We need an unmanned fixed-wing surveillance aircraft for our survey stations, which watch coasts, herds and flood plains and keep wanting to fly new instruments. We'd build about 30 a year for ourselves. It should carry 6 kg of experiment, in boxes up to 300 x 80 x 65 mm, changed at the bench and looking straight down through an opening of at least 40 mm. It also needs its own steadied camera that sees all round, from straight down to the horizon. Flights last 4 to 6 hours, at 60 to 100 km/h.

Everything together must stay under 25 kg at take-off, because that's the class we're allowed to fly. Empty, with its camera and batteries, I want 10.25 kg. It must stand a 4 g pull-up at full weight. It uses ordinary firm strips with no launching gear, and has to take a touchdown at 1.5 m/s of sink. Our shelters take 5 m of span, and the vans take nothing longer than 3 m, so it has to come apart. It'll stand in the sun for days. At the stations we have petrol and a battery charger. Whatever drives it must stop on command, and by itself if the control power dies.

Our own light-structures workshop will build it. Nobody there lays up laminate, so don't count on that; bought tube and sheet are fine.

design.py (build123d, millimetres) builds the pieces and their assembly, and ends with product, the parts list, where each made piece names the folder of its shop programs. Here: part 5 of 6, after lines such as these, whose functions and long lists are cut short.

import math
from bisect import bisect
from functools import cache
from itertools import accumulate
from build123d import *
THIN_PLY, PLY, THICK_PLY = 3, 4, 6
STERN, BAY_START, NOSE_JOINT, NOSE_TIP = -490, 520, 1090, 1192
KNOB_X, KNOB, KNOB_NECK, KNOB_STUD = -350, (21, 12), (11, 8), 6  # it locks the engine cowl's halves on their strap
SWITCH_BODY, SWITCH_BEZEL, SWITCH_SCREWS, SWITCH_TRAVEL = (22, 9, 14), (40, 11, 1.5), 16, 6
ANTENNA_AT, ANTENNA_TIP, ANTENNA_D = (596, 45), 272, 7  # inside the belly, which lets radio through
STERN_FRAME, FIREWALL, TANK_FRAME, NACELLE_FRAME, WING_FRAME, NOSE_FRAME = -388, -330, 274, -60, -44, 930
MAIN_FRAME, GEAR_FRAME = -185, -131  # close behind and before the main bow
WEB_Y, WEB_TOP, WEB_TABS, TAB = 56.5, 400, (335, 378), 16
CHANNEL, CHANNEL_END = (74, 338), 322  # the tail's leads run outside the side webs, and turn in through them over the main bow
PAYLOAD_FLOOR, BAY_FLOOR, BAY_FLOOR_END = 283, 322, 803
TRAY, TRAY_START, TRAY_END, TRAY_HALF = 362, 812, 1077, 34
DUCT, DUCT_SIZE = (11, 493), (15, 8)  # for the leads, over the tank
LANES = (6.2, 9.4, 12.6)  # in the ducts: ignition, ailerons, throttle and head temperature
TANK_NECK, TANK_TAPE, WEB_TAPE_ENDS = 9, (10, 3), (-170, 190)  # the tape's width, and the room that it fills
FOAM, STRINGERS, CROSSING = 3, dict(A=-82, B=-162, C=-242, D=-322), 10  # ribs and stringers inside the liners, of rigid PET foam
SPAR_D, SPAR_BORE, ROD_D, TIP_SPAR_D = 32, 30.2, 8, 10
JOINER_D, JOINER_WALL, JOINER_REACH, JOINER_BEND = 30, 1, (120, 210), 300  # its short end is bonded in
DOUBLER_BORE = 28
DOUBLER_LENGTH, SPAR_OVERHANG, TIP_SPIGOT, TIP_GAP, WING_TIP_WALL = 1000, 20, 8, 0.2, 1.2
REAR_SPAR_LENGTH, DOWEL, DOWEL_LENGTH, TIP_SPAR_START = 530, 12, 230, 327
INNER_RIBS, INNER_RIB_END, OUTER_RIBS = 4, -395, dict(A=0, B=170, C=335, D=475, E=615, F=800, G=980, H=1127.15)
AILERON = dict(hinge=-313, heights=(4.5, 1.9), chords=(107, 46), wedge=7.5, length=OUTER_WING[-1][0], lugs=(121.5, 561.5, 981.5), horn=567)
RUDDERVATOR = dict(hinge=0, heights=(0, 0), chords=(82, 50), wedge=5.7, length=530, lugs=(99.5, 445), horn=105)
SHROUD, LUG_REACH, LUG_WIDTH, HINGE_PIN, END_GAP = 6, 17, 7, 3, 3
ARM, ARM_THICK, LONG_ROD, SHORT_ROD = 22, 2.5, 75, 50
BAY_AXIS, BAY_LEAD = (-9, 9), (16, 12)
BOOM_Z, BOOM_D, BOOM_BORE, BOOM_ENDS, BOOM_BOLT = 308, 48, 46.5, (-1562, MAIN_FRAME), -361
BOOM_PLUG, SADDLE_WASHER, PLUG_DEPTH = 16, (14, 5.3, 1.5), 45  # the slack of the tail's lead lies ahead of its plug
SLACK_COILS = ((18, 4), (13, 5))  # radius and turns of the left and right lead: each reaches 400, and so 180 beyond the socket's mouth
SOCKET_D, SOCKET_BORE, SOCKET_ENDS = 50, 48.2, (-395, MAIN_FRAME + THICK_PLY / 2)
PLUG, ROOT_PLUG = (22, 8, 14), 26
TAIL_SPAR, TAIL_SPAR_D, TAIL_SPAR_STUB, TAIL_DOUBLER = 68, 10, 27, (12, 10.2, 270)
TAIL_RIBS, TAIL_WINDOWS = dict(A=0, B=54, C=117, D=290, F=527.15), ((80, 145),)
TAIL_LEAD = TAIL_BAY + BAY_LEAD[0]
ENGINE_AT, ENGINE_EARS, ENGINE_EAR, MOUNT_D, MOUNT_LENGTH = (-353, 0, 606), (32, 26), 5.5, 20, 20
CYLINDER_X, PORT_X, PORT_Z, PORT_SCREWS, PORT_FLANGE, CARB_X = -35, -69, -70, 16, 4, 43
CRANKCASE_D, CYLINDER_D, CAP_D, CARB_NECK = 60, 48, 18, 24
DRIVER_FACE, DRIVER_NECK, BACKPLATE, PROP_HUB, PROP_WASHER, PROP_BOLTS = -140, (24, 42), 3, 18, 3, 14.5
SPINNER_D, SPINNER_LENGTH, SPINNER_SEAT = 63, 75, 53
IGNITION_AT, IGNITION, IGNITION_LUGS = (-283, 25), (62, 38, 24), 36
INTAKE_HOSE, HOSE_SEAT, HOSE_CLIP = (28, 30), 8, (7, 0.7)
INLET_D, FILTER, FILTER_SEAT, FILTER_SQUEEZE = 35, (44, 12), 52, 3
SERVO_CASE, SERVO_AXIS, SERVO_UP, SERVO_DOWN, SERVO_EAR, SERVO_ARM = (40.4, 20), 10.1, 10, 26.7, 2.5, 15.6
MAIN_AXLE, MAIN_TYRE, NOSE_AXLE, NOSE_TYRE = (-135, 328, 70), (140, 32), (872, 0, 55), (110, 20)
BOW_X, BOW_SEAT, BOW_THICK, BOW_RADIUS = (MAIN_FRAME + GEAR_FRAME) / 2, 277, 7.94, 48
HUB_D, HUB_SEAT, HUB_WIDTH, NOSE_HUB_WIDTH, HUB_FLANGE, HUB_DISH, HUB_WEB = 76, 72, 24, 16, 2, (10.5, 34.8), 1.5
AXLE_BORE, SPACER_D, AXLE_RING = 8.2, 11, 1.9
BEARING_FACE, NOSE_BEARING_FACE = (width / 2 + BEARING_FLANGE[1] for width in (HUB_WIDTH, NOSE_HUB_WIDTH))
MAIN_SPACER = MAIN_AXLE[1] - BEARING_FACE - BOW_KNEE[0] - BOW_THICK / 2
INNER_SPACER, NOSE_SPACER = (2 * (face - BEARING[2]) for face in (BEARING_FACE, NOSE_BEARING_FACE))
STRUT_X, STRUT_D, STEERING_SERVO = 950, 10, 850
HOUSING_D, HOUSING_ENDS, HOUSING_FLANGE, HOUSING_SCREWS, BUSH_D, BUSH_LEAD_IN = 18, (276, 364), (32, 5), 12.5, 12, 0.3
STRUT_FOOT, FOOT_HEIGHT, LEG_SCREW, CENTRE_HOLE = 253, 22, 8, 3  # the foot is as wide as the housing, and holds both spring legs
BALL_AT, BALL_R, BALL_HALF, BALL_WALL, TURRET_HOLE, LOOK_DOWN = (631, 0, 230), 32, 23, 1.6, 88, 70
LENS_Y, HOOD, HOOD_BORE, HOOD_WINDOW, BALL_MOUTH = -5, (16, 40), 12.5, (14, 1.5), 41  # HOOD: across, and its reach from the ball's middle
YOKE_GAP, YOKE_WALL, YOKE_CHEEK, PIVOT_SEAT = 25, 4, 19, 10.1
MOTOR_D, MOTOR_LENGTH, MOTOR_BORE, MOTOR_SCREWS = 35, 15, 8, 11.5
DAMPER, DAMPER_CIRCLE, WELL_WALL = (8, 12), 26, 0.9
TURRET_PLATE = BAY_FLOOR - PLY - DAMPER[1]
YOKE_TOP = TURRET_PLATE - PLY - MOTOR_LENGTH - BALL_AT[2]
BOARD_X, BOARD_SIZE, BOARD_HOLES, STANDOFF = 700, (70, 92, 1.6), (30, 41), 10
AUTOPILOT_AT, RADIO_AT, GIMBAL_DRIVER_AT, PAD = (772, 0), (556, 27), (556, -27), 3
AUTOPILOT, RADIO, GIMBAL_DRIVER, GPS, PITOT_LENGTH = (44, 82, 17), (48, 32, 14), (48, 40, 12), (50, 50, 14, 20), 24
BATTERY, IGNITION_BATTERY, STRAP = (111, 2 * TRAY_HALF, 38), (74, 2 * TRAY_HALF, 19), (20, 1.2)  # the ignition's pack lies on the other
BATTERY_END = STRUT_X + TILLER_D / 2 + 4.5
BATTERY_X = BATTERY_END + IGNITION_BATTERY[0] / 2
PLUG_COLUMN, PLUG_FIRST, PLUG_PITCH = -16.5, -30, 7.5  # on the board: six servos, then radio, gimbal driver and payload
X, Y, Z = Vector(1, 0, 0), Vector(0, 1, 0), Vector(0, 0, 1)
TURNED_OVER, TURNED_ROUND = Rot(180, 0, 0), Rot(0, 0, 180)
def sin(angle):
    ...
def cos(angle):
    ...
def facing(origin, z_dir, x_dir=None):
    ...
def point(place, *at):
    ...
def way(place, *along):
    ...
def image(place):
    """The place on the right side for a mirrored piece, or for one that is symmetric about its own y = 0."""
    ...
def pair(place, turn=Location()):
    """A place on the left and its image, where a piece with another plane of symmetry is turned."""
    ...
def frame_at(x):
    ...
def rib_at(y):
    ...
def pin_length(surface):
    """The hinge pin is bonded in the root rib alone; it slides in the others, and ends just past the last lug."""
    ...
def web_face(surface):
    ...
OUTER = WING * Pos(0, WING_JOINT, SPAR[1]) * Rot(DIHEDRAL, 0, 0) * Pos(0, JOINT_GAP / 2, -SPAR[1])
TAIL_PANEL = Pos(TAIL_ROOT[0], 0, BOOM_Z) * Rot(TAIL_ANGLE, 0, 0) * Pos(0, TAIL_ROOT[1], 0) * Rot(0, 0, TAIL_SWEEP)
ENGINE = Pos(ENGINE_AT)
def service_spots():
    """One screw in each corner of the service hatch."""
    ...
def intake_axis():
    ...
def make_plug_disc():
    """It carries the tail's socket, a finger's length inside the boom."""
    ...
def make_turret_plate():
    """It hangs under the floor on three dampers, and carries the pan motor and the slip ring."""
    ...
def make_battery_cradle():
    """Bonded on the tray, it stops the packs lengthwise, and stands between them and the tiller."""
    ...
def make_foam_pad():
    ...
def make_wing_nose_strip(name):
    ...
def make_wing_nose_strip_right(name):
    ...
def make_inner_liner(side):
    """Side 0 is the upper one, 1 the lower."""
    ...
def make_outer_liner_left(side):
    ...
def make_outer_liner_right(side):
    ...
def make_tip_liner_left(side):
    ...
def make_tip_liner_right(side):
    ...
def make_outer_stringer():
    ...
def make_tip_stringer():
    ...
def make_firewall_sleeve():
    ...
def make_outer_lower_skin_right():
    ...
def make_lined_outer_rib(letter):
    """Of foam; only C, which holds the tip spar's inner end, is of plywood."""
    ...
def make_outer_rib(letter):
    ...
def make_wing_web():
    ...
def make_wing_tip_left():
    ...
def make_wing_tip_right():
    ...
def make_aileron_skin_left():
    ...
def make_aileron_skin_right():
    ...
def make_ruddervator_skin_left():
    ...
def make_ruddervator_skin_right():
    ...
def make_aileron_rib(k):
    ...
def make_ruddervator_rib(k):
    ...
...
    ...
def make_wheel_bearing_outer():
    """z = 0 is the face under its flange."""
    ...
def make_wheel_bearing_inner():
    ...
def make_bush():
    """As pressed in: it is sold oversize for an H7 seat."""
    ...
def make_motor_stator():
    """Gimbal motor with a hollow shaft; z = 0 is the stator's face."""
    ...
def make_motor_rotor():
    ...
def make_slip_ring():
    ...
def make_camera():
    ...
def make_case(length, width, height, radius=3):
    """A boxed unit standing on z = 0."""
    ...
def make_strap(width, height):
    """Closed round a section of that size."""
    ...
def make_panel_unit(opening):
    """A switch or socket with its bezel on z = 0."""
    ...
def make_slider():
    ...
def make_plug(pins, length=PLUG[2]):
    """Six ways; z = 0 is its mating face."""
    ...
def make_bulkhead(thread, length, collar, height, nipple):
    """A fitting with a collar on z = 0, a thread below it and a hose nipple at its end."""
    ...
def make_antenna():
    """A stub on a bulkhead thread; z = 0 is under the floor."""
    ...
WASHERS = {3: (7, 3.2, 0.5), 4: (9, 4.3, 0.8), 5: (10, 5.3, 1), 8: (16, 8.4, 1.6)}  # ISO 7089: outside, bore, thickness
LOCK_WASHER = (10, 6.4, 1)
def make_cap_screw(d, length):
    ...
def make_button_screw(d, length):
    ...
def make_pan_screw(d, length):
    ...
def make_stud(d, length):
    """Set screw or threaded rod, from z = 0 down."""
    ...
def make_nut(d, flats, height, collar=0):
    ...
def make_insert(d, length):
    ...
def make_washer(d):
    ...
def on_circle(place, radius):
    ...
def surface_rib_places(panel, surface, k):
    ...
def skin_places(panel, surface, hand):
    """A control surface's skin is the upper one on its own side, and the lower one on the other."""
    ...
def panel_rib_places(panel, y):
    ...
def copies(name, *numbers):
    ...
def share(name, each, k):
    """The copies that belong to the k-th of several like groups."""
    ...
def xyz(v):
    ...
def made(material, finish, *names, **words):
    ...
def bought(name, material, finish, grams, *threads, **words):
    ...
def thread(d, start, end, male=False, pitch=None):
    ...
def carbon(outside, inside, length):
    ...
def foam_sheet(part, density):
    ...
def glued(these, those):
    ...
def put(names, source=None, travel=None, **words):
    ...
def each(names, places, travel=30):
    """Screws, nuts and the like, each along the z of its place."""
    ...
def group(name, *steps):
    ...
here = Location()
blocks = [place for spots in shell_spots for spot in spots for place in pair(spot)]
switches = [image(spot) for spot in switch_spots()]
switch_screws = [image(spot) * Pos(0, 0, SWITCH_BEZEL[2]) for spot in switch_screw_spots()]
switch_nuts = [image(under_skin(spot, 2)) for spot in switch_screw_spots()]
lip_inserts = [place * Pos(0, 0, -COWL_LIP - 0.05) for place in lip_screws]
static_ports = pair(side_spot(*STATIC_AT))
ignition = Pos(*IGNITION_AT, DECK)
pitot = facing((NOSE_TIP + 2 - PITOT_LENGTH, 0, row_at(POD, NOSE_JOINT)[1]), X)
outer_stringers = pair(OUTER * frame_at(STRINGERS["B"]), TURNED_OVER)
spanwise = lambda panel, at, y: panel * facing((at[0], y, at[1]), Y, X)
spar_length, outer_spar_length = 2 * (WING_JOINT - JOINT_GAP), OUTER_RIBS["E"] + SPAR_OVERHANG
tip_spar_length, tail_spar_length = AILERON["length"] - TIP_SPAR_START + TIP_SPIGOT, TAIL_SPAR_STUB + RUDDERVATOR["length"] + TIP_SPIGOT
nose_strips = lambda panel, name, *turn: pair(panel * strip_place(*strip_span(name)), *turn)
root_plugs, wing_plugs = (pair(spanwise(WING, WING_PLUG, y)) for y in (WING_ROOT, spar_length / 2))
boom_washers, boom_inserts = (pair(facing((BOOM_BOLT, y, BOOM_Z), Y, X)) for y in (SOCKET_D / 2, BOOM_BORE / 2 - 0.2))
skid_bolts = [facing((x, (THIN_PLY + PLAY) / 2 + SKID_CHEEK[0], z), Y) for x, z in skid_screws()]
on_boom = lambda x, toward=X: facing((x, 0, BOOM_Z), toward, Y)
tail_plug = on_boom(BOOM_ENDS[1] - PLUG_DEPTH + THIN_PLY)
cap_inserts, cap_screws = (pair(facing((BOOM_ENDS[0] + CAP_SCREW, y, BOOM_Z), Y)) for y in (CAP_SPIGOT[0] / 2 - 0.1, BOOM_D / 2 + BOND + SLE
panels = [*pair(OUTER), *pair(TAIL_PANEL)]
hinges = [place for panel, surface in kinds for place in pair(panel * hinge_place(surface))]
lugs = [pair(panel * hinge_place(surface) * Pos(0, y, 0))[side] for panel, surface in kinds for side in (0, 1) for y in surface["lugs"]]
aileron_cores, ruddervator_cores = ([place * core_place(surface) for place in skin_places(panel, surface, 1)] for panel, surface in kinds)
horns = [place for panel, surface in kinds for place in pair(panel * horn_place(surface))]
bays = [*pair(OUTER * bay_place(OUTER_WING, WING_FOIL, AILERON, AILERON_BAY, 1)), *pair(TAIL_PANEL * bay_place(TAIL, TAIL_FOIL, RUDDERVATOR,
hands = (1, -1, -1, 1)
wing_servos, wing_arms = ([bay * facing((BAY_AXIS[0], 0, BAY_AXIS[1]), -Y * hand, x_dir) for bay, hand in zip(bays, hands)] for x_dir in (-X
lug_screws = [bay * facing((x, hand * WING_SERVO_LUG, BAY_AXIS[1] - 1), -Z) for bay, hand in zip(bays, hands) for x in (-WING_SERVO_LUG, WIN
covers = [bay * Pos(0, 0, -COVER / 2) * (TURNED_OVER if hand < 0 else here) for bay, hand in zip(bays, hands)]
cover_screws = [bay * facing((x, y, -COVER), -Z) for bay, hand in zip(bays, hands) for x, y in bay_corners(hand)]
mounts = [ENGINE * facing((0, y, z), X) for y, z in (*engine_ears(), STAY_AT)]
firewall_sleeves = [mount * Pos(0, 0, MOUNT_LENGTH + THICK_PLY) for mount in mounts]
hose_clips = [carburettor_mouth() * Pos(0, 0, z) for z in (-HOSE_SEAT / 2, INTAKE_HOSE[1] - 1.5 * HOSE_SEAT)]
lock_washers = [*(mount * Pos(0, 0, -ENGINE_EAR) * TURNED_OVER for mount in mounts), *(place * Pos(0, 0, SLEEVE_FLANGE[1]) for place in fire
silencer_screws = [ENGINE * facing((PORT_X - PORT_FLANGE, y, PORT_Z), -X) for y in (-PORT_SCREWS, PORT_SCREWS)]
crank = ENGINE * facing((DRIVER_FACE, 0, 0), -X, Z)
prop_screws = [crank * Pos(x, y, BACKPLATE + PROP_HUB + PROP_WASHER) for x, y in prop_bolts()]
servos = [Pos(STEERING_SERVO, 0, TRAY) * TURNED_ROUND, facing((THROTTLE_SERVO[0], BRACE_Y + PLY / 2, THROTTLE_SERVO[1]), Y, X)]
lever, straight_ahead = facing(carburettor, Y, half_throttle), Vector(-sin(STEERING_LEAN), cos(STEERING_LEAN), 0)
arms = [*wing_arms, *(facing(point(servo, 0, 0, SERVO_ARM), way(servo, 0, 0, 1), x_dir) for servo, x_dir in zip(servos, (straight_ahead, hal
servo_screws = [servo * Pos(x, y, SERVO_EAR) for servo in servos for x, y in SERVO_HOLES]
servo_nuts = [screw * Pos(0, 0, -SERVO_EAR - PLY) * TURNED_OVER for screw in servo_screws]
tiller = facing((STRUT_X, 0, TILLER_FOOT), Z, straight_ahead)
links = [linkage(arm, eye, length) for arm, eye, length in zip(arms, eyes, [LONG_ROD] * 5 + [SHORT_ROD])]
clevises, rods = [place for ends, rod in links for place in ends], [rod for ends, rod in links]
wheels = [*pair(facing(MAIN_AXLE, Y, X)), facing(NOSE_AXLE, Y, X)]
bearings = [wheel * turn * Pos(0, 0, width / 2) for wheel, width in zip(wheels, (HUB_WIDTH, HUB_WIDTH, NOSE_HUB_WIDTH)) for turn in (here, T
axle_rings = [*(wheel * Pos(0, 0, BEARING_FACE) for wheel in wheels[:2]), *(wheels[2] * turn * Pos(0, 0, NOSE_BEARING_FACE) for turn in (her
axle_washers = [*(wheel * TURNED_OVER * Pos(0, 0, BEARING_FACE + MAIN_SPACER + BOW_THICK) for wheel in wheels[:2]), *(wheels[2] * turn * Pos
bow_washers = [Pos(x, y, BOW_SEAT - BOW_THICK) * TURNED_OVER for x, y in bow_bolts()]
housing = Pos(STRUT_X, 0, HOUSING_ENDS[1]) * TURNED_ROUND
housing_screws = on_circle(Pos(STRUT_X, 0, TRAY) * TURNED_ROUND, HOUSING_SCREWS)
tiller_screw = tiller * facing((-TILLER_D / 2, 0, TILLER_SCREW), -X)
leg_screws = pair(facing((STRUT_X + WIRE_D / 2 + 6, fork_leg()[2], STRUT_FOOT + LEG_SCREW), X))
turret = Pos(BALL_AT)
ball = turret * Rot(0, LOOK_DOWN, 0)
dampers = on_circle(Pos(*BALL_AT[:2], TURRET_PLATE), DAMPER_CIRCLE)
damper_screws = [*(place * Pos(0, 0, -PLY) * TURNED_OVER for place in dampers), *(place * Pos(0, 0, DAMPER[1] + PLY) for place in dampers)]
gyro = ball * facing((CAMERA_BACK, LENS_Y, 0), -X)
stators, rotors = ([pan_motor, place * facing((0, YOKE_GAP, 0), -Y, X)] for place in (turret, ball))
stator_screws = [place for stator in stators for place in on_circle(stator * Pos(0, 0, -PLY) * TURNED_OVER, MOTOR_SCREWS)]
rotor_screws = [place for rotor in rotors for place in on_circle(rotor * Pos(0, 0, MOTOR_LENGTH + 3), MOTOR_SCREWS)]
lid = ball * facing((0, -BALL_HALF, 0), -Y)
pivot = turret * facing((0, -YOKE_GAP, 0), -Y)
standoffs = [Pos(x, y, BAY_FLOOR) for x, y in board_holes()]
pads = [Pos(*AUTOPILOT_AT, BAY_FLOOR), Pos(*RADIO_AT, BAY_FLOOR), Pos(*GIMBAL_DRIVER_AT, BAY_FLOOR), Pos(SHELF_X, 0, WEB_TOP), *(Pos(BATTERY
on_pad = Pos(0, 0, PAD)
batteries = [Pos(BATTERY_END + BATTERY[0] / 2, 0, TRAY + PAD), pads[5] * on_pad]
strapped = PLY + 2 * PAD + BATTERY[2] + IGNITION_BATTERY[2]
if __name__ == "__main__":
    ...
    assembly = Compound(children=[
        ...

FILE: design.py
        panels[1] * make_outer_lower_skin_right(),  # Outer lower skin right-1
        *[place * make_outer_rib("A") for place in panel_rib_places(OUTER, OUTER_RIBS["A"])],  # Outer rib A
        *[place * make_lined_outer_rib("B") for place in panel_rib_places(OUTER, OUTER_RIBS["B"])],  # Outer rib B
        *[place * make_lined_outer_rib("C") for place in panel_rib_places(OUTER, OUTER_RIBS["C"])],  # Outer rib C
        *[place * make_lined_outer_rib("D") for place in panel_rib_places(OUTER, OUTER_RIBS["D"])],  # Outer rib D
        *[place * make_outer_rib("E") for place in panel_rib_places(OUTER, OUTER_RIBS["E"])],  # Outer rib E
        *[place * make_lined_outer_rib("F") for place in panel_rib_places(OUTER, OUTER_RIBS["F"])],  # Outer rib F
        *[place * make_lined_outer_rib("G") for place in panel_rib_places(OUTER, OUTER_RIBS["G"])],  # Outer rib G
        *[place * make_outer_rib("H") for place in panel_rib_places(OUTER, OUTER_RIBS["H"])],  # Outer rib H
        *[place * make_outer_stringer() for place in outer_stringers],  # Outer stringer
        *[place * make_tip_stringer() for place in outer_stringers],  # Tip stringer
        panels[0] * make_outer_liner_left(0),  # Outer liner left-1
        panels[1] * make_outer_liner_right(0),  # Outer liner right-1
        panels[0] * make_outer_liner_left(1),  # Outer lower liner left-1
        panels[1] * make_outer_liner_right(1),  # Outer lower liner right-1
        panels[0] * make_tip_liner_left(0),  # Tip liner left-1
        panels[1] * make_tip_liner_right(0),  # Tip liner right-1
        panels[0] * make_tip_liner_left(1),  # Tip lower liner left-1
        panels[1] * make_tip_liner_right(1),  # Tip lower liner right-1
        nose_strips(OUTER, "outer")[0] * make_wing_nose_strip("outer"),  # Outer nose strip left-1
        nose_strips(OUTER, "outer")[1] * make_wing_nose_strip_right("outer"),  # Outer nose strip right-1
        nose_strips(OUTER, "tip")[0] * make_wing_nose_strip("tip"),  # Tip nose strip left-1
        nose_strips(OUTER, "tip")[1] * make_wing_nose_strip_right("tip"),  # Tip nose strip right-1
        *[place * make_wing_web() for place in pair(OUTER * frame_at(web_face(AILERON) + THIN_PLY / 2), TURNED_OVER)],  # Wing web
        panels[0] * Pos(0, AILERON["length"] + TIP_GAP, 0) * make_wing_tip_left(),  # Wing tip left-1
        panels[1] * Pos(0, -AILERON["length"] - TIP_GAP, 0) * make_wing_tip_right(),  # Wing tip right-1
        *[place * make_aileron_skin_left() for place in skin_places(OUTER, AILERON, 1)],  # Aileron skin left
        *[place * make_aileron_skin_right() for place in skin_places(OUTER, AILERON, -1)],  # Aileron skin right
        *[place * make_aileron_rib(0) for place in surface_rib_places(OUTER, AILERON, 0)],  # Aileron rib A
        *[place * make_aileron_rib(1) for place in surface_rib_places(OUTER, AILERON, 1)],  # Aileron rib B
        *[place * make_aileron_rib(2) for place in surface_rib_places(OUTER, AILERON, 2)],  # Aileron rib C
        *[place * make_aileron_rib(3) for place in surface_rib_places(OUTER, AILERON, 3)],  # Aileron rib D
        *[place * make_aileron_rib(4) for place in surface_rib_places(OUTER, AILERON, 4)],  # Aileron rib E
        *[place * make_aileron_rib(5) for place in surface_rib_places(OUTER, AILERON, 5)],  # Aileron rib F
        *[place * make_aileron_core(0) for place in aileron_cores],  # Aileron core A
        *[place * make_aileron_core(1) for place in aileron_cores],  # Aileron core B
        *[place * make_aileron_core(2) for place in aileron_cores],  # Aileron core C
        *[place * make_aileron_core(3) for place in aileron_cores],  # Aileron core D
        *[place * make_pin(HINGE_PIN, pin_length(AILERON), 0.6) for place in pair(spanwise(hinges[0], (0, 0), END_GAP))],  # Aileron pin

        Pos(BOOM_BOLT, 0, BOOM_Z) * make_boom_socket(),  # Boom socket-1
        on_boom(BOOM_ENDS[0]) * make_boom(),  # Boom-1
        tail_plug * make_plug(False),  # Tail socket-1
        tail_plug * TURNED_OVER * make_plug(True),  # Tail plug-1
        on_boom(BOOM_ENDS[1] - PLUG_DEPTH) * make_plug_disc(),  # Plug disc-1
        on_boom(BOOM_ENDS[0]) * make_tail_cap(),  # Tail cap-1
        *[place * make_insert(3, 4) for place in cap_inserts],  # Cap insert
        *[place * make_button_screw(3, 6) for place in cap_screws],  # Cap screw
        Pos(BOOM_BOLT, 0, BOOM_Z) * make_boom_plug(),  # Boom plug-1
        *[place * make_insert(5, 8) for place in boom_inserts],  # Boom insert
        *[place * make_saddle_washer() for place in boom_washers],  # Saddle washer
        *[place * Pos(0, 0, SADDLE_WASHER[2]) * make_button_screw(5, 12) for place in boom_washers],  # Boom bolt
        here * make_tail_root(),  # Tail root-1
        rib_at(0) * make_ventral_fin(),  # Ventral fin-1
        rib_at(0) * make_skid(),  # Skid-1
        *[place * make_button_screw(3, 10) for place in skid_bolts],  # Skid screw
        *[image(place) * make_nut(3, 5.5, 2.4, 1.6) for place in skid_bolts],  # Skid nut
        *[place * make_tube(TAIL_SPAR_D, TAIL_SPAR_D - 2, tail_spar_length) for place in pair(spanwise(TAIL_PANEL, (TAIL_SPAR, 0), -TAIL_SPAR_STUB))],  # Tail spar
        *[place * make_tube(*TAIL_DOUBLER) for place in pair(spanwise(TAIL_PANEL, (TAIL_SPAR, 0), -TAIL_SPAR_STUB))],  # Tail doubler
        panels[2] * make_tail_upper_skin_left(),  # Tail upper skin left-1
        panels[3] * make_tail_upper_skin_right(),  # Tail upper skin right-1
        panels[2] * make_tail_lower_skin_left(),  # Tail lower skin left-1
        panels[3] * make_tail_lower_skin_right(),  # Tail lower skin right-1
        *[place * make_tail_rib("A") for place in panel_rib_places(TAIL_PANEL, TAIL_RIBS["A"])],  # Tail rib A
        *[place * make_lined_tail_rib("B") for place in panel_rib_places(TAIL_PANEL, TAIL_RIBS["B"])],  # Tail rib B
        *[place * make_lined_tail_rib("C") for place in panel_rib_places(TAIL_PANEL, TAIL_RIBS["C"])],  # Tail rib C
        *[place * make_lined_tail_rib("D") for place in panel_rib_places(TAIL_PANEL, TAIL_RIBS["D"])],  # Tail rib D
        *[place * make_tail_rib("F") for place in panel_rib_places(TAIL_PANEL, TAIL_RIBS["F"])],  # Tail rib F
        panels[2] * make_tail_liner_left(0),  # Tail liner left-1
        panels[3] * make_tail_liner_right(0),  # Tail liner right-1
        panels[2] * make_tail_liner_left(1),  # Tail lower liner left-1
        panels[3] * make_tail_liner_right(1),  # Tail lower liner right-1
        *[place * make_tail_nose_strip() for place in nose_strips(TAIL_PANEL, "tail", TURNED_ROUND)],  # Tail nose strip
        *[place * make_tail_web() for place in pair(TAIL_PANEL * frame_at(web_face(RUDDERVATOR) + THIN_PLY / 2), TURNED_OVER)],  # Tail web
        panels[2] * Pos(0, RUDDERVATOR["length"] + TIP_GAP, 0) * make_tail_tip_left(),  # Tail tip left-1
        panels[3] * Pos(0, -RUDDERVATOR["length"] - TIP_GAP, 0) * make_tail_tip_right(),  # Tail tip right-1
        *[place * make_ruddervator_skin_left() for place in skin_places(TAIL_PANEL, RUDDERVATOR, 1)],  # Ruddervator skin left
        *[place * make_ruddervator_skin_right() for place in skin_places(TAIL_PANEL, RUDDERVATOR, -1)],  # Ruddervator skin right
        *[place * make_ruddervator_rib(0) for place in surface_rib_places(TAIL_PANEL, RUDDERVATOR, 0)],  # Ruddervator rib A
        *[place * make_ruddervator_rib(1) for place in surface_rib_places(TAIL_PANEL, RUDDERVATOR, 1)],  # Ruddervator rib B
        *[place * make_ruddervator_rib(2) for place in surface_rib_places(TAIL_PANEL, RUDDERVATOR, 2)],  # Ruddervator rib C
        *[place * make_ruddervator_rib(3) for place in surface_rib_places(TAIL_PANEL, RUDDERVATOR, 3)],  # Ruddervator rib D
        *[place * make_ruddervator_rib(4) for place in surface_rib_places(TAIL_PANEL, RUDDERVATOR, 4)],  # Ruddervator rib E
        *[place * make_ruddervator_core(0) for place in ruddervator_cores],  # Ruddervator core A
        *[place * make_ruddervator_core(1) for place in ruddervator_cores],  # Ruddervator core B
        *[place * make_ruddervator_core(2) for place in ruddervator_cores],  # Ruddervator core C
        *[place * make_pin(HINGE_PIN, pin_length(RUDDERVATOR), 0.6) for place in pair(spanwise(hinges[2], (0, 0), END_GAP))],  # Ruddervator pin

        *[place * make_hinge_lug() for place in lugs],  # Hinge lug
        *[place * make_horn() for place in horns],  # Horn
        *[place * make_servo_frame_left() for place in (bays[0], bays[3])],  # Servo frame left
        *[place * make_servo_frame_right() for place in (bays[1], bays[2])],  # Servo frame right
        *[place * make_wing_servo() for place in wing_servos],  # Wing servo
        *[place * make_servo_output() for place in wing_arms],  # Wing servo arm
        *[place * make_pan_screw(2.2, 6.5) for place in lug_screws],  # Lug screw
        *[place * make_servo_cover() for place in covers],  # Servo cover
        *[place * make_pan_screw(2.2, 6.5) for place in cover_screws],  # Cover screw
        *[place * make_servo() for place in servos],  # Servo
        *[place * make_servo_output() for place in arms[4:]],  # Servo arm
        *[place * make_cap_screw(3, 12) for place in servo_screws],  # Servo screw
        *[place * make_nut(3, 5.5, 2.4, 1.6) for place in servo_nuts],  # Servo nut
        *[place * make_clevis() for place in clevises],  # Clevis
        *[place * Pos(0, 0, 3.5) * make_cap_screw(2, 8) for place in clevises],  # Clevis screw
        *[place * facing((20, 0, 0), X) * make_nut(3, 5.5, 2.4) for place in clevises],  # Rod nut
        *[place * make_stud(3, LONG_ROD) for place in rods[:5]],  # Pushrod
        rods[5] * make_stud(3, SHORT_ROD),  # Throttle rod-1

        ENGINE * make_engine(),  # Engine-1
        crank * make_crankshaft(),  # Crankshaft-1
        lever * make_throttle_lever(),  # Throttle lever-1
        ENGINE * make_silencer(),  # Silencer-1
        *[place * make_cap_screw(4, 10) for place in silencer_screws],  # Silencer screw
        *[place * make_buffer(MOUNT_D, MOUNT_LENGTH, 6, 6) for place in mounts],  # Engine mount
        *[place * make_firewall_sleeve() for place in firewall_sleeves],  # Firewall sleeve
        *[place * make_spacer(*LOCK_WASHER) for place in lock_washers],  # Lock washer
        *[place * Pos(0, 0, LOCK_WASHER[2]) * make_cap_screw(6, 12) for place in lock_washers[:5]],  # Engine screw
        *[place * Pos(0, 0, LOCK_WASHER[2]) * make_cap_screw(6, 14) for place in lock_washers[5:10]],  # Firewall screw
        carburettor_mouth() * Pos(0, 0, -HOSE_SEAT) * make_spacer(INTAKE_HOSE[0], CARB_NECK, INTAKE_HOSE[1]),  # Intake hose-1
        *[place * make_hose_clip() for place in hose_clips],  # Hose clip
        here * make_airbox(),  # Airbox-1
        here * make_filter_cup(),  # Filter cup-1
        intake_axis() * Pos(0, 0, FILTER_SEAT - FILTER[1]) * make_tube(FILTER[0] + 1, 0, FILTER[1]),  # Air filter-1

        crank * make_prop_plate(SPINNER_D, BACKPLATE),  # Backplate-1
        crank * Pos(0, 0, BACKPLATE) * make_propeller(),  # Propeller-1
        crank * Pos(0, 0, BACKPLATE + PROP_HUB) * make_prop_plate(40, PROP_WASHER),  # Propeller washer-1
        *[place * make_cap_screw(5, 30) for place in prop_screws],  # Propeller screw
        crank * Pos(0, 0, BACKPLATE) * make_spinner(),  # Spinner-1
        crank * Pos(0, 0, BACKPLATE + SPINNER_SEAT) * make_cap_screw(5, 30),  # Spinner screw-1
        ignition * make_ignition(),  # Ignition unit-1
        *[ignition * Pos(x, 0, 3.6) * make_pan_screw(2.9, 9.5) for x in (-IGNITION_LUGS, IGNITION_LUGS)],  # Ignition screw

        here * make_main_bow(),  # Main bow-1
        *[place * make_washer(5) for place in bow_washers],  # Bow washer
        *[place * Pos(0, 0, WASHERS[5][2]) * make_cap_screw(5, 16) for place in bow_washers],  # Bow bolt
        *[place * make_hub(HUB_WIDTH) for place in wheels[:2]],  # Main hub
        wheels[2] * make_hub(NOSE_HUB_WIDTH),  # Nose hub-1
        *[place * make_tyre(*MAIN_TYRE, HUB_WIDTH) for place in wheels[:2]],  # Main tyre
        wheels[2] * make_tyre(*NOSE_TYRE, NOSE_HUB_WIDTH),  # Nose tyre-1
        *[place * make_wheel_bearing_outer() for place in bearings],  # Wheel bearing outer
        *[place * make_wheel_bearing_inner() for place in bearings],  # Wheel bearing inner
        *[place * Pos(0, 0, -INNER_SPACER / 2) * make_bearing_spacer() for place in wheels[:2]],  # Bearing spacer
        wheels[2] * Pos(0, 0, -NOSE_SPACER / 2) * make_nose_spacer(),  # Nose spacer-1
        *[place * Pos(0, 0, -BEARING_FACE - MAIN_SPACER) * make_axle_spacer() for place in wheels[:2]],  # Axle spacer
        *[place * make_axle_ring() for place in axle_rings],  # Axle ring
        *[place * Pos(0, 0, AXLE_RING) * make_cap_screw(8, 70) for place in axle_rings[:2]],  # Main axle
        axle_washers[3] * Pos(0, 0, WASHERS[8][2]) * make_button_screw(8, 50),  # Nose axle-1
        *[place * make_washer(8) for place in axle_washers],  # Axle washer
        *[place * Pos(0, 0, WASHERS[8][2]) * make_nut(8, 13, 6.8, 2.4) for place in axle_washers[:3]],  # Axle nut
        housing * make_strut_housing(),  # Strut housing-1
        *[place * make_cap_screw(3, 8) for place in housing_screws],  # Housing screw
        *[place * make_bush() for place in (housing, Pos(STRUT_X, 0, HOUSING_ENDS[0]) * TURNED_OVER)],  # Strut bush
        Pos(STRUT_X, 0, STRUT_FOOT) * make_strut(),  # Strut-1
        here * make_spring_leg_left(),  # Spring leg left-1
        here * make_spring_leg_right(),  # Spring leg right-1
        tiller * make_tiller(),  # Tiller-1
        tiller_screw * make_stud(4, 6),  # Strut screw-1
        *[place * make_stud(3, 6) for place in leg_screws],  # Leg screw

        turret * make_yoke(),  # Yoke-1
        ball * make_camera_ball(),  # Camera ball-1
        lid * make_ball_lid(),  # Ball lid-1
        lid * Pos(0, 0, -6) * TURNED_OVER * make_insert(3, 4),  # Lid insert-1
        ball * make_camera(),  # Camera-1
        gyro * make_case(12, 12, 3, 2),  # Camera gyro-1
        ball * facing((HOOD[1] - HOOD_WINDOW[1], LENS_Y, 0), X) * make_tube(HOOD_WINDOW[0], 0, HOOD_WINDOW[1]),  # Window-1
        *[place * make_motor_stator() for place in stators],  # Gimbal stator
        *[place * make_motor_rotor() for place in rotors],  # Gimbal rotor
        *[place * make_cap_screw(2.5, 8) for place in stator_screws],  # Stator screw
        *[place * make_cap_screw(2.5, 6) for place in rotor_screws],  # Rotor screw
        pivot * make_spacer(10, 5.3, YOKE_WALL),  # Pivot bearing outer-1
        pivot * make_spacer(5.2, 3, YOKE_WALL),  # Pivot bearing inner-1
        pivot * Pos(0, 0, YOKE_WALL) * make_cap_screw(3, 12),  # Pivot screw-1
        Pos(*BALL_AT[:2], TURRET_PLATE - PLY / 2) * make_turret_plate(),  # Turret plate-1
        *[place * make_buffer(*DAMPER, 3, 4.5) for place in dampers],  # Turret damper
        *[place * make_button_screw(3, 8) for place in damper_screws],  # Damper screw
        here * make_turret_well(),  # Turret well-1
        Pos(*BALL_AT[:2], TURRET_PLATE) * make_slip_ring(),  # Slip ring-1
        turret * Pos(0, 0, YOKE_TOP - 3) * make_tube(5, 3.4, 27),  # Slip ring rotor-1
        Pos(BOARD_X, 0, BAY_FLOOR + STANDOFF) * make_power_board(),  # Power board-1
        *[place * make_nut(3, 5.5, STANDOFF) for place in standoffs],  # Standoff
        *[place * Pos(0, 0, -PLY) * TURNED_OVER * make_cap_screw(3, 8) for place in standoffs],  # Standoff screw
        *[place * Pos(0, 0, STANDOFF + BOARD_SIZE[2]) * make_cap_screw(3, 6) for place in standoffs],  # Board screw
        *[place * Pos(0, 0, PAD / 2) * make_foam_pad() for place in pads],  # Foam pad
        pads[0] * on_pad * make_case(*AUTOPILOT),  # Autopilot-1
        pads[1] * on_pad * make_case(*RADIO),  # Radio-1
        pads[2] * on_pad * make_case(*GIMBAL_DRIVER),  # Gimbal driver-1
        pads[3] * on_pad * make_case(*GPS),  # GPS receiver-1
        Pos(*ANTENNA_AT, BAY_FLOOR - PLY) * make_antenna(),  # Antenna-1
        Pos(*ANTENNA_AT, BAY_FLOOR) * make_nut(6, 10, 5.2),  # Antenna nut-1
        here * make_battery_cradle(),  # Battery cradle-1
        batteries[0] * make_case(*BATTERY),  # Battery-1
        batteries[1] * make_case(*IGNITION_BATTERY),  # Ignition battery-1
        Pos(BATTERY_X, 0, TRAY - PLY + strapped / 2) * make_strap(BATTERY[1], strapped),  # Battery strap-1
        pitot * make_tube(4, 2, PITOT_LENGTH),  # Pitot tube-1
        *[place * make_bulkhead(4.1, 5, 10, 0.6, (-12, -4)) for place in static_ports],  # Static port
        *[place * make_panel_unit((5 + SWITCH_TRAVEL, 5)) for place in switches[:2]],  # Switch
        *[place * make_slider() for place in switches[:2]],  # Switch slider
        switches[2] * make_panel_unit((16, 6)),  # Charging socket-1
        *[place * make_pan_screw(2, 5) for place in switch_screws],  # Switch screw
        *[place * make_nut(2, 4, 1.6) for place in switch_nuts],  # Switch nut
    ])

    PAINT, GREY, BRIGHT, BLACK, PRINT = "#5c615f paint", "#5c615f plastic", "aluminium", "black anodised aluminium", "white plastic"
    HANDS, RIB_LETTERS = ("left", "right"), "ABCDEF"
    controls = ("left aileron", "right aileron", "left ruddervator", "right ruddervator", "nose leg", "throttle")
    ranges = ((-15, 20), (-15, 20), (-25, 25), (-25, 25), (-30, 30), (-37.5, 37.5))
    servo_units = [[f"Wing servo-{n}", f"Wing servo arm-{n}"] for n in (1, 2, 3, 4)] + [[f"Servo-{n}", f"Servo arm-{n}"] for n in (1, 2)]
    rod_names = [*copies("Pushrod", 1, 2, 3, 4, 5), "Throttle rod-1"]
    wheel_names = ("left wheel", "right wheel", "nose wheel")
    hubs, tyres = ["Main hub-1", "Main hub-2", "Nose hub-1"], ["Main tyre-1", "Main tyre-2", "Nose tyre-1"]
    pod_sides = ["Pod side left-1", "Pod side right-1"]
    pod_frames = ["Firewall-1", "Main frame-1", "Gear frame-1", "Wing frame-1", "Front tank frame-1", "Bay frame-1"]
    side_webs, wheel_spacers = copies("Side web", 1, 2), [*copies("Bearing spacer", 1, 2), "Nose spacer-1"]
    block_names = copies("Nut block", *range(1, 9)) + copies("Hatch block", 1, 2, 3, 4) + copies("Stern block", *range(1, 7))
    lips = [f"{end} lip {hand}-1" for end in ("Rear", "Front") for hand in HANDS]
    insert_lips = [*lips[:2], *lips, "Cowl seat-1", "Cowl seat-1", *["Service frame-1"] * len(service_spots()), "Rear cowl strap-1", "Rear cowl strap-1", "Front cowl strap-1", "Engine cowl strap-1"]
    block_frames = ["Firewall-1"] * 4 + ["Nacelle frame-1"] * 2 + ["Nose frame-1"] * 2 + ["Bay frame-1"] * 2 + ["Firewall-1"] * 2 + ["Stern frame-1"] * 2 + ["Firewall-1"] * 4
    padded = list(zip(copies("Foam pad", 1, 2, 3, 4), ["Avionics floor-1"] * 3 + ["GPS shelf-1"], ["Autopilot-1", "Radio-1", "Gimbal driver-1", "GPS receiver-1"]))

    def panel_parts(k):
        """The copies of an outer wing panel (k = 0, 1) or a tail panel (2, 3), and of its control surface."""
        side, wing = k % 2, k < 2
        n, hand, panel, surface = side + 1, HANDS[side], "Outer" if wing else "Tail", "Aileron" if wing else "Ruddervator"
        return dict(
            skins=[f"{panel} upper skin {hand}-1", f"{panel} lower skin {hand}-1"], ribs={c: f"{panel} rib {c}-{n}" for c in (OUTER_RIBS if wing else TAIL_RIBS)},
            liners=[[f"{name} {sheet} {hand}-1" for name in (("Outer", "Tip") if wing else ("Tail",))] for sheet in ("liner", "lower liner")],
            strips=[f"{name} nose strip {hand}-1" for name in ("Outer", "Tip")] if wing else [f"Tail nose strip-{n}"], cores=[f"{surface} core {c}-{n}" for c in RIB_LETTERS[:4 if wing else 3]],
            web=f"{'Wing' if wing else 'Tail'} web-{n}", tip=f"{'Wing' if wing else 'Tail'} tip {hand}-1", spar=f"{panel} spar-{n}",
            lugs=share("Hinge lug", 3, side) if wing else share("Hinge lug", 2, 3 + side), frame=f"Servo frame {HANDS[hands[k] < 0]}-{1 if wing else 2}",
            surface_skins=[f"{surface} skin {hand}-1", f"{surface} skin {HANDS[1 - side]}-2"], surface_ribs=[f"{surface} rib {c}-{n}" for c in RIB_LETTERS[:6 if wing else 5]],
            pin=f"{surface} pin-{n}", horn=f"Horn-{k + 1}", out=way(panels[k], 0, 1 - 2 * side, 0), up=way(panels[k], 0, 0, 1), aft=way(panels[k], -1, 0, 0))

    def panel_joins(k):
        p, n = panel_parts(k), k % 2 + 1
        (upper, lower), spar, surface_ribs = p["liners"], p["spar"], p["surface_ribs"]
        ribs = lambda letters: [p["ribs"][c] for c in letters]
        ends, (inboard, *outboard) = ribs("AEH" if k < 2 else "AF"), zip(upper, lower)
        joins = [*glued(p["skins"], [*ends, *p["strips"], p["web"]]), *glued(p["skins"][:1], upper), *glued(p["skins"][1:], lower), [*p["skins"], "glue"],
                 *glued([p["web"]], ends + upper + lower + p["lugs"]), [p["tip"], ends[-1], "glue"], [p["frame"], lower[0], "glue"],
                 [*p["surface_skins"], "glue"], *glued(surface_ribs + p["cores"], p["surface_skins"]),
                 [p["pin"], surface_ribs[0], "glue"], [p["horn"], p["surface_skins"][1], "glue"]]  # no glue comes near a hinge lug
        if k >= 2:
            return [*joins, *glued(inboard, ribs("ABCDF")), *glued([p["frame"]], ribs("BC")), *glued([spar], [*ribs("DF"), p["tip"]]),
                    *glued([f"Tail doubler-{n}"], [spar, *ribs("ABC"), "Tail root-1"]), [ends[0], "Tail root-1", "glue"]]
        return [*joins, *glued([*inboard, spar, f"Outer stringer-{n}"], ribs("ABCDE")), *glued(outboard[0], ribs("EFGH")), *glued([f"Tip spar-{n}"], [*ribs("CDEFGH"), p["tip"]]),
                *glued([f"Outer stringer-{n}"], inboard), *glued([f"Tip stringer-{n}"], [*ribs("EF"), *outboard[0]]),
                [spar, f"Lock collar-{n}", "glue"], [f"Lock insert-{n}", f"Lock collar-{n}", "press"], [p["frame"], ends[1], "glue"]]

    def inner_joins(k):
        n, ribs, ends = k + 1, share("Inner rib", INNER_RIBS, k), share("Root rib", 2, k)
        skins, liners, webs = [f"Inner upper skin-{n}", f"Inner lower skin-{n}"], [f"Inner liner-{n}", f"Inner lower liner-{n}"], [f"Stringer {c}-{n}" for c in STRINGERS]
        nearest, furthest = ribs[::(INNER_RIBS - 1) * (1 - 2 * k)]
        return [[*skins, "glue"], *([*sheets, "glue"] for sheets in zip(skins, liners)), *glued(skins, [f"Inner nose strip-{n}", *ends]), *glued(liners, ends + ribs + webs),
                *glued(ribs, [*webs, "Main spar-1"]), ["Rear spar-1", nearest, "glue"],
                *glued([f"Wing dowel-{n}"], [furthest, ends[1]]), [f"Wing socket-{n}", ends[1], "glue"], [f"Root socket-{n}", ends[0], "glue"]]

    def lined_steps(skin, liners, out):
        """A skin gets its liners and nose strips in its forming tool, and then closes on ribs and stringers."""
        return [group(f"lined {skin.lower()}", put(skin), *(put(name, -out, 60) for name in liners)), put(f"@lined {skin.lower()}", out, 80)]

    def bolt_frame_steps(name, k):
        """A frame under two wing bolts, with its doublers and cross dowels."""
        rear, front = share("Wing doubler", 2, k)
        return [put(name), put(rear, -X, 10), put(front, X, 10), put(share("Wing nut", 2, k), X, 20)]

    def link_steps(k, source, *further):
        ends = [put(name, way(place, -1, 0, 0), 25) for part in ("Rod nut", "Clevis") for name, place in zip(share(part, 2, k), links[k][0])]
        return [group(f"{controls[k]} rod", put(rod_names[k]), *ends), put(f"@{controls[k]} rod", path=[xyz(move) for move in (source.normalized() * 9, *further)]),
                *each(share("Clevis screw", 2, k), links[k][0], 12)]

    def panel_steps(k):
        """The hinge is threaded while the control surface lies open; its lugs are bonded into the web last."""
        p, n = panel_parts(k), k % 2 + 1
        out, up, ribs, (upper, lower), down = p["out"], p["up"], p["ribs"], p["liners"], way(bays[k], 0, 0, -1)
        if k < 2:
            frame = [group(f"collar {n}", put(f"Lock collar-{n}"), put(f"Lock insert-{n}", -up, 10)), put(p["spar"]), put(f"@collar {n}", -out, 120), put(ribs["A"], -out, 20),
                     *(put(ribs[c], out, 500) for c in "BCD"), put(f"Outer stringer-{n}", up, 60), put(ribs["E"], out, 40), put(p["frame"], down, 50),
                     put(f"Tip spar-{n}", out, 320), *(put(ribs[c], out, 360) for c in "FG"), put(f"Tip stringer-{n}", up, 60), put(ribs["H"], out, 30)]
        else:
            frame = [put(p["spar"]), put(f"Tail doubler-{n}", -out, 300), put(ribs["A"], -out, 50), *(put(ribs[c], out, 520) for c in "BCD"),
                     put(p["frame"], down, 50), put(ribs["F"], out, 30)]
        return [group(f"{controls[k]} panel", *frame, put(p["web"], p["aft"], 20), *lined_steps(p["skins"][1], lower + p["strips"], -up), *lined_steps(p["skins"][0], upper, up), put(p["tip"], out, 30),
                      group(controls[k], put(p["surface_skins"][1]), put(p["surface_ribs"], up, 30), put(p["lugs"], up, 30), put(p["pin"], -way(hinges[k], 0, 1 - 2 * (k % 2), 0), 1200),
                            put(p["cores"], up, 40), put(p["surface_skins"][0], up, 30), put(p["horn"], -up, 20)), put(f"@{controls[k]}", p["aft"], 40),
                      put(servo_units[k], down, 40), *each(share("Lug screw", 2, k), lug_screws[2 * k:]), put(f"Servo cover-{k + 1}", down, 30),
                      *each(share("Cover screw", 4, k), cover_screws[4 * k:]), *link_steps(k, down, down * 30))]

    def wheel_steps(k):
        axis, rings = way(wheels[k], 0, 0, 1), list(zip(share("Wheel bearing outer", 2, k), share("Wheel bearing inner", 2, k)))
        return group(wheel_names[k], put(hubs[k]), put(tyres[k], axis, 40), put(list(rings[1]), -axis, 20), put(wheel_spacers[k], axis, 30), put(list(rings[0]), axis, 20))

    def block_steps(*numbers):
        return [step for k in numbers for step in (put(block_names[k], way(blocks[k], 1, 0, 0), 15), put(f"Shell insert-{k + 1}", way(blocks[k], 0, 0, 1), 10))]

    def lip_steps(name, source, travel=20):
        inserts = [k for k, lip in enumerate(insert_lips) if lip == name]
        return [group(name[:-2].lower(), put(name), *(put(f"Lip insert-{k + 1}", way(lip_inserts[k], 0, 0, 1), 10) for k in inserts)), put(f"@{name[:-2].lower()}", source, travel)]

    def engine_cowl_steps(hand, out, *more):
        return [group(f"{hand} engine cowl", put(f"Engine cowl {hand}-1"), put(f"Baffle {hand}-1", -out, 60), *more),
                put(f"@{hand} engine cowl", path=[xyz(out * 60), [-150, 0, 0]])]

    def servo_steps(k):
        return [put(servo_units[4 + k], way(servos[k], 0, 0, 1), 40), *each(share("Servo screw", 4, k), servo_screws[4 * k:]), *each(share("Servo nut", 4, k), servo_nuts[4 * k:])]

    def on_board(x, y):
        return Vector(BOARD_X + x, y, BAY_FLOOR + STANDOFF + BOARD_SIZE[2])

    def servo_plug(k):
        return on_board(PLUG_COLUMN, PLUG_FIRST + k * PLUG_PITCH)

    def trunk(lane, last=MAIN_FRAME):
        """Up from the avionics, tied along the spine over the payload, and through the ducts over the tank."""
        return [(630, lane, 420), (570, lane, 478), *((x, lane, DUCT[1]) for x in (BAY_START, TANK_FRAME, WING_FRAME, GEAR_FRAME, MAIN_FRAME) if x >= last)]

    def servo_lead(k):
        """From the power board to the wing's root, to the tail's plug, or to a servo."""
        start, side = servo_plug((4, 2, 5, 0, 3, 1)[k]), 1 if k in (0, 2, 4) else -1
        if k == 4:
            return [start, start + Vector(10, 0, 24), (760, 4, 352), (815, 2, 350), point(servos[0], SERVO_AXIS, 0, 4 - SERVO_DOWN)]
        rise = [start, start + Vector(-5, 0, 26)]
        if k == 5:
            return [*rise, *trunk(-LANES[2]), (-202, -11, 496), (-216, -8, 506), (-230, -6, 520), (-234, -7, 538), (-240, -14, 550), point(servos[1], SERVO_AXIS, 0, 4 - SERVO_DOWN)]
        if k < 2:
            return [*rise, *trunk(LANES[1] * side, WING_FRAME), (-62, LANES[1] * side, 495), (-84, 9 * side, 511), (-116, 8 * side, 517), (-142, 7 * side, 531), point(root_plugs[k], 0, 0, -ROOT_PLUG)]
        channel = [(660, 40, 354), (645, 58, 345), (610, 72, 339), *((x, *CHANNEL) for x in (BAY_START, TANK_FRAME, WING_FRAME, GEAR_FRAME)),
                   (BOW_X + 6, 70, 330), (BOW_X, WEB_Y, CHANNEL_END), (BOW_X - 4, 24, 312), (MAIN_FRAME + 8, 12, BOOM_Z)]
        radius, turns = SLACK_COILS[k - 2]
        slack = [(BOOM_ENDS[1] - 4 - 19 * j / (8 * turns), radius * side * cos(45 * j), BOOM_Z + radius * side * sin(45 * j)) for j in range(8 * turns + 1)]
        return [*rise, *((x, y * side, z) for x, y, z in channel), *slack, point(tail_plug, 5 * side, 0, PLUG[2])]

    def tail_lead(k):
        """From the tail's socket to a ruddervator's servo."""
        side = 1 if k == 2 else -1
        boom = [point(tail_plug, 5 * side, 0, -PLUG[2]), (BOOM_BOLT, 6 * side, BOOM_Z + 12), (-1230, 4 * side, BOOM_Z + 2)]
        return [*boom, *(point(panels[k], TAIL_LEAD, y * side, 0) for y in (-50, -30, 0)), *(point(bays[k], BAY_LEAD[0], y * hands[k], BAY_LEAD[1]) for y in (56, 38))]

    def aileron_lead(k):
        """From the wing's plug, with a loop of slack between the ribs, to an aileron's servo."""
        duct = ((-200, 30, 7), (-204, 70, 3), (-190, 92, 3), (-174, 70, 5), (-178, 44, 10), (-192, 50, 14), (-191, 110, 13), (-189, 335, 7), (-188, 500, 5))
        return [point(wing_plugs[k], 0, 0, PLUG[2]), *(point(panels[k], x, y * hands[k], z) for x, y, z in duct), *(point(bays[k], BAY_LEAD[0], y * hands[k], BAY_LEAD[1]) for y in (-22, 5))]

    SHEATH, HOSE = "black rubber", "yellow plastic"
    charging = ((2, [(790, -30, 380), (850, -20, 390), (930, -16, 394), (BATTERY_END, -14, 394)]), (-4, [(790, -24, 372), (850, -14, 400), (930, -10, 411), (BATTERY_END, -10, 413)]))
    through_yoke = [(0, YOKE_TOP - 3), (5, YOKE_TOP - 4.2), (20, YOKE_TOP - 7), (YOKE_GAP + 2, YOKE_TOP - 9), (34, YOKE_TOP - 13), (35.5, 15)]
    ENGINE_NAME = "piston engine: two-stroke petrol motor 55 cc, 4.5 kW at 7500 rpm, with rear carburettor, spark plug, Hall sensor, head temperature sensor, long propeller hub and an ear for a head stay"
    WING_SERVO_NAME = "flat wing servo 36 x 15 x 33, digital, metal gears, 7.4 V 1.5 A, 2 N m, 60 deg in 0.15 s, with arm"
    SERVO_NAME = "servo 40 x 20, digital, metal gears, 7.4 V 1.5 A, 2 N m, 60 deg in 0.15 s, with arm"
    MOTOR_NAME = "gimbal motor 35 x 15, brushless, hollow shaft, with magnetic encoder, 7.4 V 1 A, 0.1 N m"
    WHEEL_BEARING_NAME, SLIP_RING_NAME, SWITCH_NAME = "flanged ball bearing F688-2RS 8 x 16 x 5", "slip ring capsule 12.5, 12 ways, 2 A", "slide switch 7.4 V 15 A, with bezel"
    motor_holes = [place.position for place in on_circle(here, MOTOR_SCREWS)]

    product = {
        "name": "Fixed-wing surveillance UAV",
        "yearly": 30,
        "pieces": {
            **made("ABS", PAINT, "Pod side left", "Pod side right", "Belly", "Hatch", "Payload pan", "Inner upper skin", "Inner lower skin", "Servo cover",
                   *(f"{name} {hand}" for name in ("Outer upper skin", "Outer lower skin", "Tail upper skin", "Tail lower skin", "Aileron skin", "Ruddervator skin") for hand in HANDS)),
            **made("PPSU", GREY, "Cowl left", "Cowl right", "Engine cowl left", "Engine cowl right"),
            **made("PA12", PAINT, "Nose cone", "Wing tip left", "Wing tip right", "Tail tip left", "Tail tip right", "Tail root", "Tail cap", "Hinge lug", "Horn", "Window well", "Turret well", "Skid", "Service hatch"),
            **made("PA12", "black paint", "Yoke", "Camera ball", "Ball lid"),
            **made("PA12", PRINT, "Nut block", "Hatch block", "Stern block", "Wing saddle", "Lock collar", "Servo frame left", "Servo frame right", "Boom plug", "Airbox", "Filter cup", "Battery cradle",
                   *(name[:-2] for name in insert_lips)),
            **made("plywood", "birch", *(name[:-2] for name in pod_frames), "Stern frame", "Plug disc", "Nose frame", "Nacelle frame", "Wing deck", "Firewall brace", "Rear keel", "Spine", "Side web", "Bay web",
                   "Payload floor", "Payload rail", "Payload ledge", "Avionics floor", "Turret plate", "Nose tray", "Strut plate", "GPS shelf", "Root rib", "Wing web", "Tail web",
                   *(f"{name} rib {c}" for name, letters in (("Outer", "ACEH"), ("Aileron", RIB_LETTERS), ("Tail", "AF"), ("Ruddervator", RIB_LETTERS[:5])) for c in letters)),
            **made("foam", "white foam", "Inner rib", "Outer stringer", "Tip stringer", *(f"{name} {c}" for name, letters in (("Stringer", STRINGERS), ("Outer rib", "BDFG"), ("Tail rib", "BCD")) for c in letters)),
            **made("foam", "white foam", "Inner nose strip", "Tail nose strip", *(f"{name} nose strip {hand}" for name in ("Outer", "Tip") for hand in HANDS),
                   *(f"{name} core {c}" for name, letters in (("Aileron", "ABCD"), ("Ruddervator", "ABC")) for c in letters)),
            **made("plywood", PAINT, "Ventral fin"),
            **made("HDPE", "white plastic", "Tank"),
            **made("acrylic", "clear", "Payload window"),
            **made("foam", "black foam", "Tank pad", "Foam pad"),
            **made("aluminium 6061-T6", BRIGHT, "Nose hub", "Bearing spacer", "Nose spacer", "Axle ring", "Tiller", "Wing sleeve", "Firewall sleeve"),
            **made("aluminium 6061-T6", BLACK, "Joiner", "Axle spacer", "Strut housing", "Main hub"),
            **made("aluminium 5052-H32", BRIGHT, "Heat shield", "Firewall plug", "Baffle left", "Baffle right"),
            **made("aluminium 7075-T6", "black paint", "Main bow"),
            **made("aluminium 7075-T6", BLACK, "Strut"),
            **made("aluminium 7075-T6", BRIGHT, "Gear plate", "Gear doubler", "Wing doubler"),
            **made("spring steel", "blackened steel", "Spring leg left", "Spring leg right"),
            **made("FR4", "green", "Power board"),

            "Main spar": carbon(SPAR_D, SPAR_BORE, spar_length), "Spar doubler": carbon(JOINER_D, DOUBLER_BORE, DOUBLER_LENGTH),
            "Rear spar": carbon(ROD_D, ROD_D - 2, REAR_SPAR_LENGTH), "Wing dowel": carbon(ROD_D, ROD_D - 2, DOWEL_LENGTH), "Outer spar": carbon(SPAR_D, SPAR_BORE, outer_spar_length),
            "Tip spar": carbon(TIP_SPAR_D, TIP_SPAR_D - 2, tip_spar_length), "Tail spar": carbon(TAIL_SPAR_D, TAIL_SPAR_D - 2, tail_spar_length), "Tail doubler": carbon(*TAIL_DOUBLER),
            "Inner liner": foam_sheet(make_inner_liner(0), 110), "Inner lower liner": foam_sheet(make_inner_liner(1), 32),  # in flight the upper skin is pressed, and the lower one pulled
            **{f"{name} {sheet} {hand}": foam_sheet(make(side), densities[side]) for side, sheet in enumerate(("liner", "lower liner")) for hand in HANDS
               for name, make, densities in (("Outer", make_outer_liner_left, (52, 32)), ("Tip", make_tip_liner_left, (110, 32)), ("Tail", make_tail_liner_left, (32, 32)))},
            "Aileron pin": carbon(HINGE_PIN, 0, pin_length(AILERON)), "Ruddervator pin": carbon(HINGE_PIN, 0, pin_length(RUDDERVATOR)),
            "Boom": {**carbon(BOOM_D, BOOM_BORE, BOOM_ENDS[1] - BOOM_ENDS[0]), "finish": PAINT}, "Boom socket": carbon(SOCKET_D, SOCKET_BORE, SOCKET_ENDS[1] - SOCKET_ENDS[0]),
            "Engine": bought(ENGINE_NAME, "aluminium", BRIGHT, 1020, *(thread(4, (PORT_X, y, PORT_Z), (PORT_X + 9, y, PORT_Z)) for y in (-PORT_SCREWS, PORT_SCREWS))),
            "Crankshaft": bought(ENGINE_NAME, "steel", "steel", 215, thread(5, (0, 0, 34), (0, 0, 20)), *(thread(5, (x, y, 0), (x, y, -8)) for x, y in prop_bolts())),
            "Throttle lever": bought(ENGINE_NAME, "brass", "brass", 6),
            "Silencer": bought("silencer for a 55 cc engine, welded aluminium", "aluminium", BRIGHT, 150),
            "Ignition unit": bought("capacitor discharge ignition 4.8 to 8.4 V 0.7 A, with plug lead", "aluminium", BRIGHT, 110),
            "Engine mount": bought("silicone buffer mount 20 x 20 M6, two tapped holes, 70 Shore A, to 230 C", "silicone", "black rubber", 17,
                                   thread(6, (0, 0, 0), (0, 0, 6)), thread(6, (0, 0, MOUNT_LENGTH), (0, 0, MOUNT_LENGTH - 6))),
            "Lead grommet": bought("split silicone grommet for a hole of 20 in a panel of 6, bore 8", "silicone", "black rubber", 3.4),
            "Intake hose": bought("petrol-proof hose 24 x 28, 30 long", "rubber NBR", "black rubber", 6),
            "Hose clip": bought("spring band hose clip 28 x 7", "spring steel", "zinc steel", 4),
            "Air filter": bought("air filter of oiled open-cell foam, 45 x 12", "foam", "black foam", 1),
            "Lock washer": bought("ribbed lock washer for M6, 6.4 x 10 x 1", "spring steel", "blackened steel", 0.36),
            "Propeller": bought("pusher propeller 18 x 18, two blades, carbon", "carbon fibre", "black plastic", 85),
            "Propeller washer": bought("propeller washer 40, four holes", "aluminium", BRIGHT, 9),
            "Backplate": bought("spinner backplate 63", "aluminium", BRIGHT, 24),
            "Spinner": bought("spinner cone 63, polished aluminium", "aluminium", "polished aluminium", 42),
            "Tank stopper": bought("expanding tank stopper 24, petrol-proof, with three brass tubes", "rubber NBR", "black rubber", 12),
            "Clunk": bought("felt clunk 16 x 26, for 3 mm fuel hose", "brass", "brass", 14),
            "Vent fitting": bought("bulkhead fitting M8 with vent pipe, for 3 mm fuel hose", "aluminium", BRIGHT, 4, thread(8, (0, 0, 0), (0, 0, -8), True)),
            "Filler valve": bought("self-closing fuel filler valve M10", "aluminium", BLACK, 7, thread(10, (0, 0, 0), (0, 0, -9), True, 1)),
            "Filler seal": bought("flat rubber washer 10 x 16 x 1", "rubber NBR", "black rubber", 0.15),
            "Header tank": bought("header tank 30 x 60, 35 ml, with filter and air trap, for 3 mm hose", "HDPE", "white plastic", 14),
            "Header clip": bought("nylon P-clip for 30 mm", "PA6", "black plastic", 2.5),
            "Wing servo": bought(WING_SERVO_NAME, "aluminium", BLACK, 38), "Wing servo arm": bought(WING_SERVO_NAME, "aluminium", BLACK, 3),
            "Servo": bought(SERVO_NAME, "PA6", "black plastic", 57), "Servo arm": bought(SERVO_NAME, "aluminium", BRIGHT, 3),
            "Clevis": bought("clevis M3 for an M2 pin, aluminium", "aluminium", BLACK, 1.2, thread(3, (20, 0, 0), (10, 0, 0)), thread(2, (0, 0, 3.5), (0, 0, 1.45))),
            **{f"{joint} {part}": bought("latching plug and socket, 6 ways, 10 A, keyed", "PA6", "green plastic", 3) for joint in ("Root", "Wing", "Tail") for part in ("socket", "plug")},
            "Payload socket": bought("latching socket, 6 ways, 10 A, keyed", "PA6", "green plastic", 3),
            "Payload strap": bought("hook-and-loop strap 20 x 600", "webbing", "black fabric", 8, flexible=True),
            "Payload nut": bought("tee nut M4 x 8, four prongs, steel", "mild steel", "zinc steel", 2, thread(4, (0, 0, -6.9), (0, 0, 1.1))),
            **{name: bought(f"closed-cell foam tape 10 x 3, self-adhesive, petrol-proof, {length} long", "foam", "black foam", round(0.0044 * length, 1))
               for name, length in (("Frame tape", 410), ("Rear frame tape", 380), ("Web tape", WEB_TAPE_ENDS[1] - WEB_TAPE_ENDS[0]))},
            "Saddle washer": bought("saddle washer M5, 14 across, for 50 mm tube, anodised", "aluminium", BLACK, 0.6),
            "Cowl knob": bought("mushroom knob 21 with a stud M3 x 6", "PA6", "black plastic", 5, thread(3, (0, 0, 0), (0, 0, -KNOB_STUD), True)),
            "Static port": bought("static port, 10 across, for 2 mm hose", "aluminium", BLACK, 0.5),

            "Turret damper": bought("silicone damper 8 x 12 M3, two tapped holes, 2 N/mm", "silicone", "black rubber", 1.5,
                                    thread(3, (0, 0, 0), (0, 0, 4.5)), thread(3, (0, 0, DAMPER[1]), (0, 0, DAMPER[1] - 4.5))),
            "Camera gyro": bought("gyro and accelerometer module 12 x 12, 3.3 V 5 mA", "FR4", "green", 1),
            "Main tyre": bought("foam rubber tyre 140 x 32", "rubber", "black rubber", 95), "Nose tyre": bought("foam rubber tyre 110 x 20", "rubber", "black rubber", 33),
            "Wheel bearing outer": bought(WHEEL_BEARING_NAME, "steel", "steel", 2.8), "Wheel bearing inner": bought(WHEEL_BEARING_NAME, "steel", "steel", 1.6),
            "Strut bush": bought("flanged plain bush 10 x 12 x 10, flange 18, plastic", "acetal", "black plastic", 0.7),
            "Gimbal stator": bought(MOTOR_NAME, "aluminium", BLACK, 24, *(thread(2.5, at, at + Z * 5) for at in motor_holes)),
            "Gimbal rotor": bought(MOTOR_NAME, "aluminium", BLACK, 17, *(thread(2.5, at + Z * MOTOR_LENGTH, at + Z * (MOTOR_LENGTH - 4)) for at in motor_holes)),
